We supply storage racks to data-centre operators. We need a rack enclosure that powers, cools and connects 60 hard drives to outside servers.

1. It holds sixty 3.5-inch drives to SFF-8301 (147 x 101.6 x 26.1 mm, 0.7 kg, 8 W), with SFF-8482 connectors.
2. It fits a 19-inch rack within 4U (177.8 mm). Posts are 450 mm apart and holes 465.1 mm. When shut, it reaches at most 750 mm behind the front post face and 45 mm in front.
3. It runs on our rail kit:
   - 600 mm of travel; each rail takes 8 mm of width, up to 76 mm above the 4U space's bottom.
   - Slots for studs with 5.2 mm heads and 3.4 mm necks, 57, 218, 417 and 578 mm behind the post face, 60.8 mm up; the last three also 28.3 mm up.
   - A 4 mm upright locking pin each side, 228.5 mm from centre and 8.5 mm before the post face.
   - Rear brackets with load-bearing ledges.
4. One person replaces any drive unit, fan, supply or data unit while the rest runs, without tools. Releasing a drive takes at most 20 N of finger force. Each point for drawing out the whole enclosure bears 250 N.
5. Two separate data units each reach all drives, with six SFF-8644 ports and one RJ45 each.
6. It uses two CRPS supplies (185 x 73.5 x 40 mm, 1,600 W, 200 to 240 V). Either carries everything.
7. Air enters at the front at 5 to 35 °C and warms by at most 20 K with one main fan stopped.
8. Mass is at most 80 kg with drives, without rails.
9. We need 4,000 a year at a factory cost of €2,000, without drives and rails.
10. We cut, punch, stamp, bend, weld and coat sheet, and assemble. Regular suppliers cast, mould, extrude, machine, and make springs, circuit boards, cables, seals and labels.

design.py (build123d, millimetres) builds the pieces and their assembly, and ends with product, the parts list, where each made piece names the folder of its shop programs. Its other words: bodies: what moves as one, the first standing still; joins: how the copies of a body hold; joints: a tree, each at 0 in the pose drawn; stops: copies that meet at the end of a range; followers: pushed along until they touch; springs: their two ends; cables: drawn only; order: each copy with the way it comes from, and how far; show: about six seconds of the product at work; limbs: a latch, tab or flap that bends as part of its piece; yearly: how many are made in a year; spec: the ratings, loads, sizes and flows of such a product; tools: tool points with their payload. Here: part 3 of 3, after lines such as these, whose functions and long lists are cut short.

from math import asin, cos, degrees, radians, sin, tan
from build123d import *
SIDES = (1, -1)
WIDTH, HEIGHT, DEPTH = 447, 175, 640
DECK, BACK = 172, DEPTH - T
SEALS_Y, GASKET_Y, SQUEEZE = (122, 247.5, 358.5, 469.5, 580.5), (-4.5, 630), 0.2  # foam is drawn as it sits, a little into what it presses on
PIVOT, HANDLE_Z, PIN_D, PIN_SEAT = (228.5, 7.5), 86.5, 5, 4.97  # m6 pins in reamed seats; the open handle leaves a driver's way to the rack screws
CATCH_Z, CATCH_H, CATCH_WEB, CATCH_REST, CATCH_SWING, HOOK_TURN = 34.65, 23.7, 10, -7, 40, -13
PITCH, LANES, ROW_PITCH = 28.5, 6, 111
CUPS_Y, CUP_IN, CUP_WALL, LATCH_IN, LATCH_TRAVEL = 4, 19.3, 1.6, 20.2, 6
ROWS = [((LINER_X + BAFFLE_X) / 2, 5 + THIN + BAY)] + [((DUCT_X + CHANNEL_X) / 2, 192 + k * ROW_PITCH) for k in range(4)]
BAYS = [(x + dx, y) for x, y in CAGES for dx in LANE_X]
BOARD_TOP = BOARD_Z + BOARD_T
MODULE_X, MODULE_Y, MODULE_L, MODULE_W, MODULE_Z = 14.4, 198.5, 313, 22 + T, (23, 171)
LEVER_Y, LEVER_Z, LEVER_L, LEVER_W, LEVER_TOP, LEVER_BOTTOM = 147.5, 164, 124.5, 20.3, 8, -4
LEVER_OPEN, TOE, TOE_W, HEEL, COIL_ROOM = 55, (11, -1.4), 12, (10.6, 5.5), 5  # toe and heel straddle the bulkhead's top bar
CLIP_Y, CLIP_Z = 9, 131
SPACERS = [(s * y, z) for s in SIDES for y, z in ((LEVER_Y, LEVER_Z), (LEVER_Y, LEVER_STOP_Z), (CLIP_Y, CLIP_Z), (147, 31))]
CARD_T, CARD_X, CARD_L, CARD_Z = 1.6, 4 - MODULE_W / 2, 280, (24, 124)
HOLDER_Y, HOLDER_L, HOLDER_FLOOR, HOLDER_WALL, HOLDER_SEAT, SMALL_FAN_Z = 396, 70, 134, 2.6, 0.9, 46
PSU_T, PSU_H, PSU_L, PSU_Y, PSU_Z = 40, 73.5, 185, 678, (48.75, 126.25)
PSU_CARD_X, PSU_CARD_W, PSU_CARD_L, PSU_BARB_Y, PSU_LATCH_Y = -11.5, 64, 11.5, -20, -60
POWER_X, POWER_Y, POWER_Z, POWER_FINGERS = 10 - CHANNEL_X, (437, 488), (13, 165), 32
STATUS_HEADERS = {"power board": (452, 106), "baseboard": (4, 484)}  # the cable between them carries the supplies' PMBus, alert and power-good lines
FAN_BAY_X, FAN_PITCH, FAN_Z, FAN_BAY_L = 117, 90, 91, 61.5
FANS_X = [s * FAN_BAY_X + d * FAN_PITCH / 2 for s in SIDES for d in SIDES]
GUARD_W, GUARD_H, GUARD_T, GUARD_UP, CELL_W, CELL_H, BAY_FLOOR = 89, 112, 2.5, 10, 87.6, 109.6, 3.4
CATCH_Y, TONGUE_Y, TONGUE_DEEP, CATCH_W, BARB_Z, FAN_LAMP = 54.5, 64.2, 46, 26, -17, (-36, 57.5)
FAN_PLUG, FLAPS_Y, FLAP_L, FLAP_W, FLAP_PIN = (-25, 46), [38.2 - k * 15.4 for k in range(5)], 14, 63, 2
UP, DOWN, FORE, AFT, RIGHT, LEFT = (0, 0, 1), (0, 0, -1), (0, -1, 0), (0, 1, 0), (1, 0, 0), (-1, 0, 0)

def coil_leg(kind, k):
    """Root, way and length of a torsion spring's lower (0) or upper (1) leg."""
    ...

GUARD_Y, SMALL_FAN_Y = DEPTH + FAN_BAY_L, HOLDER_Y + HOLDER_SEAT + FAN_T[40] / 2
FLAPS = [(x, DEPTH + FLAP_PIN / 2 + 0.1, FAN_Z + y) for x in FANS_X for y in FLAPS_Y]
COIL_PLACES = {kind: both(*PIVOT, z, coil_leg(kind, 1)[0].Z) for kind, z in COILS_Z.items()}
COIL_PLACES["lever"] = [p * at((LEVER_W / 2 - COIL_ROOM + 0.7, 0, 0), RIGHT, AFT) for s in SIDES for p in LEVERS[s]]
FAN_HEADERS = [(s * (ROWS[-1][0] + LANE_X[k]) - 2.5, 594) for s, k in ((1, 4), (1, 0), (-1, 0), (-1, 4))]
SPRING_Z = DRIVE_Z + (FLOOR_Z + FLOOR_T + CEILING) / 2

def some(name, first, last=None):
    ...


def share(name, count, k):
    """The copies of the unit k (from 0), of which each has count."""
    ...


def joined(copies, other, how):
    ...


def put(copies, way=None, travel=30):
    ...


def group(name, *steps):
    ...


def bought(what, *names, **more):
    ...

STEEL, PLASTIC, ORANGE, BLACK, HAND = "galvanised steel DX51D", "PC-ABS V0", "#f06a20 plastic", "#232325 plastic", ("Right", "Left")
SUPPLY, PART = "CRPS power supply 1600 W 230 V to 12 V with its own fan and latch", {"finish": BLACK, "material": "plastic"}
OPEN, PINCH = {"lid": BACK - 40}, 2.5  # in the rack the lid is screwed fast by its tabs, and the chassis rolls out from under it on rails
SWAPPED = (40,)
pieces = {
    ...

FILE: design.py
    **bought("right-angle backplane receptacle, 3 pairs x 64 columns at 2.0, 576 contacts", "Module plug", grams=60, **PART),
    **bought("power card edge socket 150 A", "Power socket", grams=9, **PART),
    **bought("CRPS right-angle card edge socket", "Supply socket", grams=15, **PART),
    **bought("blind-mate socket, 4 contacts", "Small fan socket", grams=1, **PART),
    **bought("blind-mate panel socket, 6 contacts, float 0.5", "Fan socket", grams=2, **PART),
    **bought("mini-SAS HD SFF-8644 1 x 2 cage with EMI fingers", "Host port", finish="nickel", inside=BLACK, material="brass", grams=14),
    **bought("RJ45 jack, shielded, with magnetics and EMI fingers", "Management jack", finish="nickel", inside=BLACK, material="brass", grams=5),
    **bought("right-angle LED indicator, 2 x 2 of 3 mm", "Port lamp", grams=1, **PART),
    **bought("right-angle LED indicator, 3 x 1 of 3 mm", "Status lamp", grams=1, **PART),
    **bought("SAS expander chip 35 x 35 BGA 20 W", "Expander chip", grams=9, **PART),
    **bought("hot-swap fan 80 x 38 12 V 30 W 130 CFM 700 Pa", "Fan", grams=220, **PART),
    **bought("hot-swap fan 40 x 28 12 V 8 W 25 CFM 450 Pa", "Small fan", grams=50, **PART),
    **bought(SUPPLY, "Power supply", finish="zinc steel", material="steel", grams=1000),
    **bought(SUPPLY, "Supply inlet", "Supply handle", "Supply rotor", grams=8, **PART),
    **bought(SUPPLY, "Supply strap", grams=1, flexible=True, **PART),
    **bought(SUPPLY, "Supply contact", finish="stainless steel", material="stainless steel", grams=1, flexible=True),
    **bought(SUPPLY, "Supply board", finish="gold", material="FR4", grams=3),
    **bought(SUPPLY, "Supply latch", finish="#19b5b0 plastic", material="plastic", grams=5, flexible=True),
}
bodies = {"chassis": ["Tub-1"], "lid": ["Lid-1", "Lid tab-1", "Left lid tab-1"] + some("Lid pin", 1, 6), "fan holder": ["Fan holder-1", "Small fan-1"] + some("Small fan screw", 1, 4)}
joints = [{"name": "lid", "type": "slide", "on": "chassis", "moves": "lid", "at": [0, 0, HEIGHT], "axis": AFT, "range": [0, BACK], "comes_out": True}]
stops = [{"joint": "lid", "at": 0, "between": ["Lid-1", "Rear wall-1"]}]
joins = joined(["Right ear-1", "Left ear-1"] + some("Hinge bracket", 1, 2), "Tub-1", "weld") + joined(["Lid tab-1", "Left lid tab-1"], "Lid-1", "weld")  # spot welds
joins += joined(some("Rail stud", 1, 14) + some("Floor standoff", 1, 32), "Tub-1", "press") + joined(some("Lid pin", 1, 6), "Lid-1", "press")
joins += joined(some("Grille standoff", 1, 4), "Grille-1", "press") + joined(["Status panel-1"], "Grille-1", "glue")

joins += joined(some("Sleeve standoff", 1, 4) + some("Power standoff", 1, 3), "Left channel wall-1", "press") + joined(some("Nose standoff", 1, 2), "Nose-1", "press")
joins += joined(["Right port panel-1", "Left port panel-1"], "Rear wall-1", "glue") + joined(some("Supply socket", 1, 2), "Power board-1", "solder")
joins += joined(some("Floor seal", 1, len(SEALS_Y)), "Tub-1", "glue") + joined(["Lid gasket-1"] + some("Side gasket", 1, 2), "Grille-1", "glue")
joins += [["Lid gasket-2", "Rear wall-1", "glue"]] + joined(some("Supply key", 1, 2), "Right channel wall-1", "press")
CROSS_PLATES = ["Front bulkhead-1"] + some("Bulkhead", 1, 3)
ON_BASEBOARD = [copy for name, count in (("Drive socket", len(BAYS)), ("Module socket", 2), ("Power socket", 1), ("Small fan socket", 1), ("Host port", 6),
                                         ("Management jack", 2), ("Port lamp", 6), ("Status lamp", 2)) for copy in some(name, 1, count)]
joins += joined(ON_BASEBOARD, "Baseboard-1", "solder")
springs, followers, limbs, cables, halves, handles, units = [], [], [], [], [], [], []


def joint(name, kind, on, copies, place, axis, span, **more):
    bodies[name] = copies
    joints.append({"name": name, "type": kind, "on": on, "moves": name, "at": list(place), "axis": axis, "range": span, **more})


def cable(d, body, *stations):
    cables.append({"d": d, "finish": "black rubber", "through": [[body, place, way] for place, way in stations]})


def limb(name, copy, box, root, axis, angle):
    limbs.append({"name": name, "of": copy, "box": box, "at": root, "axis": axis, "range": [0, angle]})


def torsion(kind, k, body, on):
    """The lower leg presses on the body, the upper one on what carries it."""
    tips = [list((COIL_PLACES[kind][k] * Pos(root + way * length)).position) for root, way, length in (coil_leg(kind, 0), coil_leg(kind, 1))]
    springs.append({"copy": f"{kind.title()} spring-{k + 1}", "from": [body, tips[0]], "to": [on, tips[1]]})


def bay_walls(side, row):
    return [f"Cage wall-{4 * side + row}", f"Rear cage wall-{4 * side + row}"] if row else [f"Front cage wall-{side + 1}", f"First rear wall-{side + 1}"]


for k, s in enumerate(SIDES):  # what each side has: a cage, a handle, a supply, an I/O module
    n, out, inward, hand = k + 1, (s, 0, 0), (-s, 0, 0), HAND[k]
    duct_standoffs = share("Lower duct standoff", 4, k) + share("Upper duct standoff", 4, k)
    joins += joined(duct_standoffs, f"{hand} duct wall-1", "press") + joined(share("Baffle standoff", 4, k), f"Baffle-{n}", "press")
    channel, walls, pipes = f"{hand} channel wall-1", [copy for row in range(len(ROWS)) for copy in bay_walls(k, row)], share("Light pipe", 5, k)
    joins += joined(share("Liner standoff", 2, k), f"Liner-{n}", "press") + joined(CROSS_PLATES, channel, "weld") + [[f"Sleeve gasket-{n}", channel, "glue"]]
    for front_end, rear_end in ((f"Baffle-{n}", channel), (f"Liner-{n}", f"{hand} duct wall-1")):  # a laser spot on each tab, in a fixture
        joins += joined(walls[:2], front_end, "weld") + joined(walls[2:], rear_end, "weld") + [[pipes[0], front_end, "snap"]] + joined(pipes[1:], rear_end, "snap")
    sleeves = [put(some("Sleeve standoff", 1, 4) + some("Power standoff", 1, 3), LEFT), put(some("Supply sleeve", 1, 2), RIGHT), put(some("Sleeve screw", 1, 4), RIGHT)]
    halves.append(group(
        f"{hand} cage", put([channel]), put(walls[2:], out), *(sleeves if s < 0 else [put(some("Supply key", 1, 2), RIGHT)]),
        group(f"{hand} front row", put([f"Baffle-{n}"]), put(share("Baffle standoff", 4, k), out), put(walls[:2], out),  # painted black as one, since it shows through the grille
              group(f"{hand} liner", put([f"Liner-{n}"]), put(share("Liner standoff", 2, k), out)), put([f"@{hand} liner"], out)),
        put([f"@{hand} front row"], out), put(share("Baffle screw", 4, k), inward),
        group(f"{hand} duct", put([f"{hand} duct wall-1"]), put(duct_standoffs, inward)), put([f"@{hand} duct"], out)))

    name, hook, pins, washers = f"{hand.lower()} handle", f"{hand.lower()} catch", [f"Lower pin-{n}", f"Upper pin-{n}"], share("Thrust washer", 3, k)
    joint(name, "hinge", "chassis", [f"Handle-{n}", f"Touch strip-{n}"] + pins, (s * PIVOT[0], PIVOT[1], HANDLE_Z), (0, 0, s), [0, 90])
    joint(hook, "hinge", "chassis", [f"Catch-{n}"], (s * PIVOT[0], PIVOT[1], CATCH_Z), (0, 0, s), [0, CATCH_SWING])
    followers.append({"joint": hook, "between": [f"Catch-{n}", f"Handle-{n}"], "pushed": True})
    stops += [{"joint": name, "at": 0, "between": [f"Handle-{n}", "Grille-1"]}, {"joint": name, "at": 90, "between": [f"Catch-{n}", f"Hinge bracket-{n}"]}]
    joins += joined(pins, f"Handle-{n}", "press") + joined([f"Touch strip-{n}"], f"Handle-{n}", "glue")
    torsion("handle", k, name, "chassis")
    torsion("catch", k, hook, "chassis")
    handles += [put(washers[:1], out), put([f"Catch-{n}"], out), put([f"Catch spring-{n}", f"Handle spring-{n}"], out), put([f"Handle-{n}"], FORE), put(pins[:1], DOWN, 70),
                put(washers[1:2], out), put(washers[2:], out), put(pins[1:], UP, 15), put([f"Touch strip-{n}"], FORE)]

    name, case = f"supply {n}", [f"{piece}-{n}" for piece in ("Supply board", "Power supply", "Supply inlet", "Supply handle", "Supply rotor", "Supply strap", "Supply contact", "Supply latch")]
    joint(name, "slide", "chassis", case[:-1], (0, PSU_Y, PSU_Z[k]), AFT, [0, PSU_L + 15], comes_out=True, after={f"{name} latch": 2.8})
    joint(f"{name} latch", "hinge", name, case[-1:], (-10, PSU_Y + PSU_LATCH_Y, PSU_Z[k] + PSU_H / 2 - 1), LEFT, [0, 2.8], flexes=case[-1])
    stops.append({"joint": name, "at": 0, "between": [case[0], f"Supply socket-{n}"]})
    units.append(put(case, AFT, PSU_L + 15))

    name, spacers, card_standoffs = f"module {n}", share("Module spacer", len(SPACERS), k), share("Card standoff", 4, k)
    frame, card, plug, chip, pad, sink, seal, clip, cover, *levers = [f"{piece}-{n}" for piece in (
        "Module tray", "Expander board", "Module plug", "Expander chip", "Thermal pad", "Heat sink", "Module seal", "Lever clip", "Module cover", "Module lever", "Lamp lever")]
    screws = [share("Sink screw", 2, k), share("Card screw", 4, k), share("Module screw", len(SPACERS), k)]
    freed = {**OPEN, f"{name} clip 1": 4.5, f"{name} clip 2": 4.5}
    joint(name, "slide", "chassis", [frame, card, plug, chip, pad, sink, seal, clip, cover] + spacers + card_standoffs + sum(screws, []), (s * MODULE_X, MODULE_Y, DECK),
          UP, [0, 165], comes_out=True, after={**freed, f"{name} lever 1": LEVER_OPEN}, holds_by="hand")
    for j, e in enumerate(SIDES):
        limb(f"{name} clip {j + 1}", clip, [[-11, min(4 * e, 22 * e), CLIP_Z + 6], [11, max(4 * e, 22 * e), DECK + 1]], [s * MODULE_X, MODULE_Y + e * 17, CLIP_Z + 6], (e, 0, 0), 4.5)
        joint(f"{name} lever {j + 1}", "hinge", name, [levers[j]], (s * MODULE_X, MODULE_Y + e * LEVER_Y, LEVER_Z), (-e, 0, 0), [0, LEVER_OPEN], after=freed)
        followers.append({"joint": (name, f"{name} lever 2")[j], "between": [levers[j], CROSS_PLATES[1 - j]], "pushed": True})  # a lever lifts the module, and the other one goes along
        torsion("lever", 2 * j + k, f"{name} lever {j + 1}", name)
    joins += joined(spacers + card_standoffs, frame, "press") + joined([chip, plug], card, "solder") + [[seal, frame, "glue"], [pad, sink, "glue"]]  # the pad sticks by its tacky face
    units += [group(name, put([frame]), put(spacers + card_standoffs, LEFT),
                    group(f"{name} card", put([card]), put([chip, plug], RIGHT), put([pad], RIGHT), put([sink], RIGHT), put(screws[0], LEFT)),
                    put([f"@{name} card"], RIGHT), put(screws[1], RIGHT), put([clip, seal, f"Lever spring-{n + 2}"], RIGHT), put(levers, RIGHT),
                    put([f"Lever spring-{n}"], RIGHT), put([cover], RIGHT), put(screws[2], RIGHT)), put([f"@{name}"], UP, 165)]

for j, e in enumerate(SIDES):
    limb(f"holder tab {j + 1}", "Fan holder-1", [[-27, min(20 * e, 38 * e), HOLDER_FLOOR + 3], [27, max(20 * e, 38 * e), DECK + 1]], [0, HOLDER_Y + e * (HOLDER_L - HOLDER_WALL) / 2, HOLDER_FLOOR + 3], (e, 0, 0), 5)
joint("fan holder", "slide", "chassis", bodies["fan holder"], (0, HOLDER_Y, DECK), UP, [0, 165], comes_out=True, after={**OPEN, "holder tab 1": 5, "holder tab 2": 5}, holds_by="hand")
units += [group("fan holder", put(["Fan holder-1"]), put(["Small fan-1"], AFT), put(some("Small fan screw", 1, 4), FORE)), put(["@fan holder"], UP, 165)]

cable(3, "chassis", ((POWER_X + CARD_T, *STATUS_HEADERS["power board"]), RIGHT), ((4, 470, 85), DOWN), ((*STATUS_HEADERS["baseboard"], BOARD_TOP), DOWN))

for k, x in enumerate(FANS_X):
    name, (guard, fan, led) = f"fan {k + 1}", [f"{piece}-{k + 1}" for piece in ("Fan guard", "Fan", "Fan lamp")]
    limb(f"{name} latch", guard, [[-CATCH_W / 2 - 0.5, TONGUE_Y - 3, 2.5 - TONGUE_DEEP], [CATCH_W / 2 + 0.5, TONGUE_Y + 3, GUARD_T + 1]], [x, GUARD_Y + 2.5 - TONGUE_DEEP, FAN_Z + TONGUE_Y - 1.3], LEFT, 4.5)
    joint(name, "slide", "chassis", [guard, fan, led] + share("Fan screw", 4, k), (x, GUARD_Y, FAN_Z), AFT, [0, FAN_BAY_L], comes_out=True, after={f"{name} latch": 4.5})
    joins.append([led, guard, "glue"])
    plug, lamp = (x - FAN_PLUG[0], FAN_Z + FAN_PLUG[1]), (x - FAN_LAMP[0], FAN_Z + FAN_LAMP[1])
    cable(3, "chassis", ((plug[0], DEPTH - 8, plug[1]), FORE), ((*FAN_HEADERS[k], 80), DOWN), ((*FAN_HEADERS[k], BOARD_TOP), DOWN))  # six cores: supply, return, speed, tacho and the lamp's two
    for s in SIDES:
        cable(1, name, ((lamp[0] + s * 1.27, GUARD_Y - 5, lamp[1]), FORE), ((plug[0] + s * 1.27, GUARD_Y - 40, plug[1] + 2.5), DOWN))
    units += [group(name, put([guard]), put([led], FORE, 60), put([fan], FORE, 60), put(share("Fan screw", 4, k), FORE, 50)), put([f"@{name}"], AFT, 60)]

for k, place in enumerate(FLAPS):
    joint(f"flap {k + 1}", "hinge", "chassis", some("Backflow flap", k + 1), place, RIGHT, [-2, 90], holds_by="load")  # no stop at 90: the draught lays it level at most

for k, (x, y) in enumerate(BAYS):
    name, (carrier, floor, drive, front, rear, spring) = f"drive {k + 1}", [f"{piece}-{k + 1}" for piece in (
        "Carrier", "Carrier floor", "Drive", "Front latch", "Rear latch", "Latch spring")]
    walls, screws = bay_walls(*divmod(k // LANES, len(ROWS))), share("Drive screw", 2, k)
    joins += joined([floor, drive], carrier, "snap")
    if k + 1 in SWAPPED:
        joint(name, "slide", "chassis", [carrier, floor, drive, spring] + screws, (x, y, DECK), UP, [0, 165], comes_out=True, holds_by="hand",
              after={**OPEN, f"{name} front": PINCH, f"{name} rear": PINCH})
        joint(f"{name} front", "slide", name, [front], (x, y - LATCH_IN, SPRING_Z), AFT, [0, LATCH_TRAVEL])
        joint(f"{name} rear", "slide", name, [rear], (x, y + LATCH_IN, SPRING_Z), FORE, [0, LATCH_TRAVEL])
        springs.append({"copy": spring, "from": [f"{name} front", [x, y + CUPS_Y - LATCH_IN, SPRING_Z]], "to": [f"{name} rear", [x, y + CUPS_Y + LATCH_IN, SPRING_Z]]})
    else:
        joins += [[front, walls[0], "snap"], [rear, walls[1], "snap"]]
    units += [group(name, put([carrier]), {"put": [front], "path": [[0, LATCH_TRAVEL, 0], [0, 0, -150]]}, {"put": [rear], "path": [[0, -LATCH_TRAVEL, 0], [0, 0, -150]]},
                    put([spring], DOWN, 150), put([floor], DOWN, 150), put([drive], LEFT), put(screws[:1], AFT), put(screws[1:], FORE)), put([f"@{name}"], UP, 165)]

order = [
    put(["Tub-1"]), put(["Right ear-1", "Hinge bracket-1"], RIGHT), put(["Left ear-1", "Hinge bracket-2"], LEFT), put(some("Floor standoff", 1, 32), DOWN),
    put(share("Rail stud", 7, 0), LEFT), put(share("Rail stud", 7, 1), RIGHT), put(some("Floor seal", 1, len(SEALS_Y)), UP),
    group("baseboard", put(["Baseboard-1"]), put(ON_BASEBOARD, UP)), put(["@baseboard"], UP, 180), put(some("Board screw", 1, 24), UP),
    group("cage", *halves, put(["@Right cage"]), put(CROSS_PLATES, LEFT), put(["@Left cage"], LEFT, 60)),
    put(["@cage"], UP, 180), put(some("Foot screw", 1, 8), UP), put(some("Light pipe", 1, 10), UP, 170), put(some("Sleeve gasket", 1, 2), AFT, 50),
    group("power board", put(["Power board-1"]), put(some("Supply socket", 1, 2), RIGHT)), put(["@power board"], UP, 165), put(some("Power screw", 1, 3), RIGHT, 55),
    put(["Channel cover-1"], UP), put(share("Channel screw", 2, 0), RIGHT), put(share("Channel screw", 2, 1), LEFT),
    put(["Rear wall-1"], AFT, 50), put(some("Rear screw", 1, 10), AFT), put(share("Side screw", 12, 0), RIGHT), put(share("Side screw", 12, 1), LEFT),
    group("nose", put(["Nose-1"]), put(some("Nose standoff", 1, 2), FORE)), put(["@nose"], UP, 160),
    put(some("Front cover", 1, 2) + some("Rear cover", 1, 2), UP), put(some("Cover screw", 1, 8) + some("Nose screw", 1, 2), UP),
    put(["Right port panel-1", "Left port panel-1"], AFT), put(some("Fan socket", 1, 4), AFT),
    *[step for k in (0, 1) for step in (group(f"fan bay {k + 1}", put(some("Fan bay", k + 1)), put(share("Backflow flap", 10, k), FORE)), put([f"@fan bay {k + 1}"], AFT))],
    put(some("Bay screw", 1, 8), AFT, 60),
    group("grille", put(["Grille-1"]), put(some("Grille standoff", 1, 4) + ["Status panel-1"], FORE), put(some("Side gasket", 1, 2), AFT)), put(["@grille"], FORE),
    put(["Grille screw-1", "Bracket screw-1"] + share("Ear screw", 2, 0), RIGHT), put(["Grille screw-2", "Bracket screw-2"] + share("Ear screw", 2, 1), LEFT),
    put(some("Grille screw", 3, 4), FORE), put(some("Cage screw", 1, 4), AFT, 10), put(some("Lid gasket", 1, 2), UP),
    *handles, *units,
    group("lid", put(["Lid-1"]), put(["Lid tab-1"], RIGHT), put(["Left lid tab-1"], LEFT), put(share("Lid pin", 3, 0), RIGHT), put(share("Lid pin", 3, 1), LEFT)),
    put(["@lid"], AFT, BACK + 20),
]

product = {
    "name": "4U 60-bay drive enclosure", "yearly": 4000, "pieces": pieces, "bodies": bodies, "joins": joins, "joints": joints, "stops": stops,
    "springs": springs, "followers": followers, "limbs": limbs, "cables": cables, "order": order,
    "spec": {"volts": 230, "watts": 750, "air": {"in": FORE, "watts": 750, "rise": 15},
             "swap": {"pull": FORE, "grip": "Handle-1", "release": "right handle", "tools": False},
             "mates": [["Right ear-1", "rack 19 4U"], ["Carrier-40", "drive 3.5 bay"], ["Power supply-1", "CRPS"],
                       ["Supply sleeve-1", "CRPS bay"], ["Supply inlet-1", "C14"], ["Management jack-1", "RJ45 jack"],
                       ["Fan-1", "fan 80"], ["Fan guard-1", "fan 80 seat"], ["Fan holder-1", "fan 40 seat"]],
             "loads": [{"on": f"Handle-{n}", "newtons": 250, "way": FORE} for n in (1, 2)]},
    "show": [{"move": {"right handle": 90, "left handle": 90}, "seconds": 1}, {"move": OPEN, "seconds": 1.5},
             {"move": {"drive 40 front": PINCH, "drive 40 rear": PINCH, "module 1 clip 1": 4.5, "module 1 clip 2": 4.5}, "seconds": 0.5},
             {"move": {"drive 40": 120, "module 1 lever 1": LEVER_OPEN}, "seconds": 1.5},
             {"move": {"drive 40": 0}, "seconds": 1}, {"light": True, "seconds": 0.5}],
}
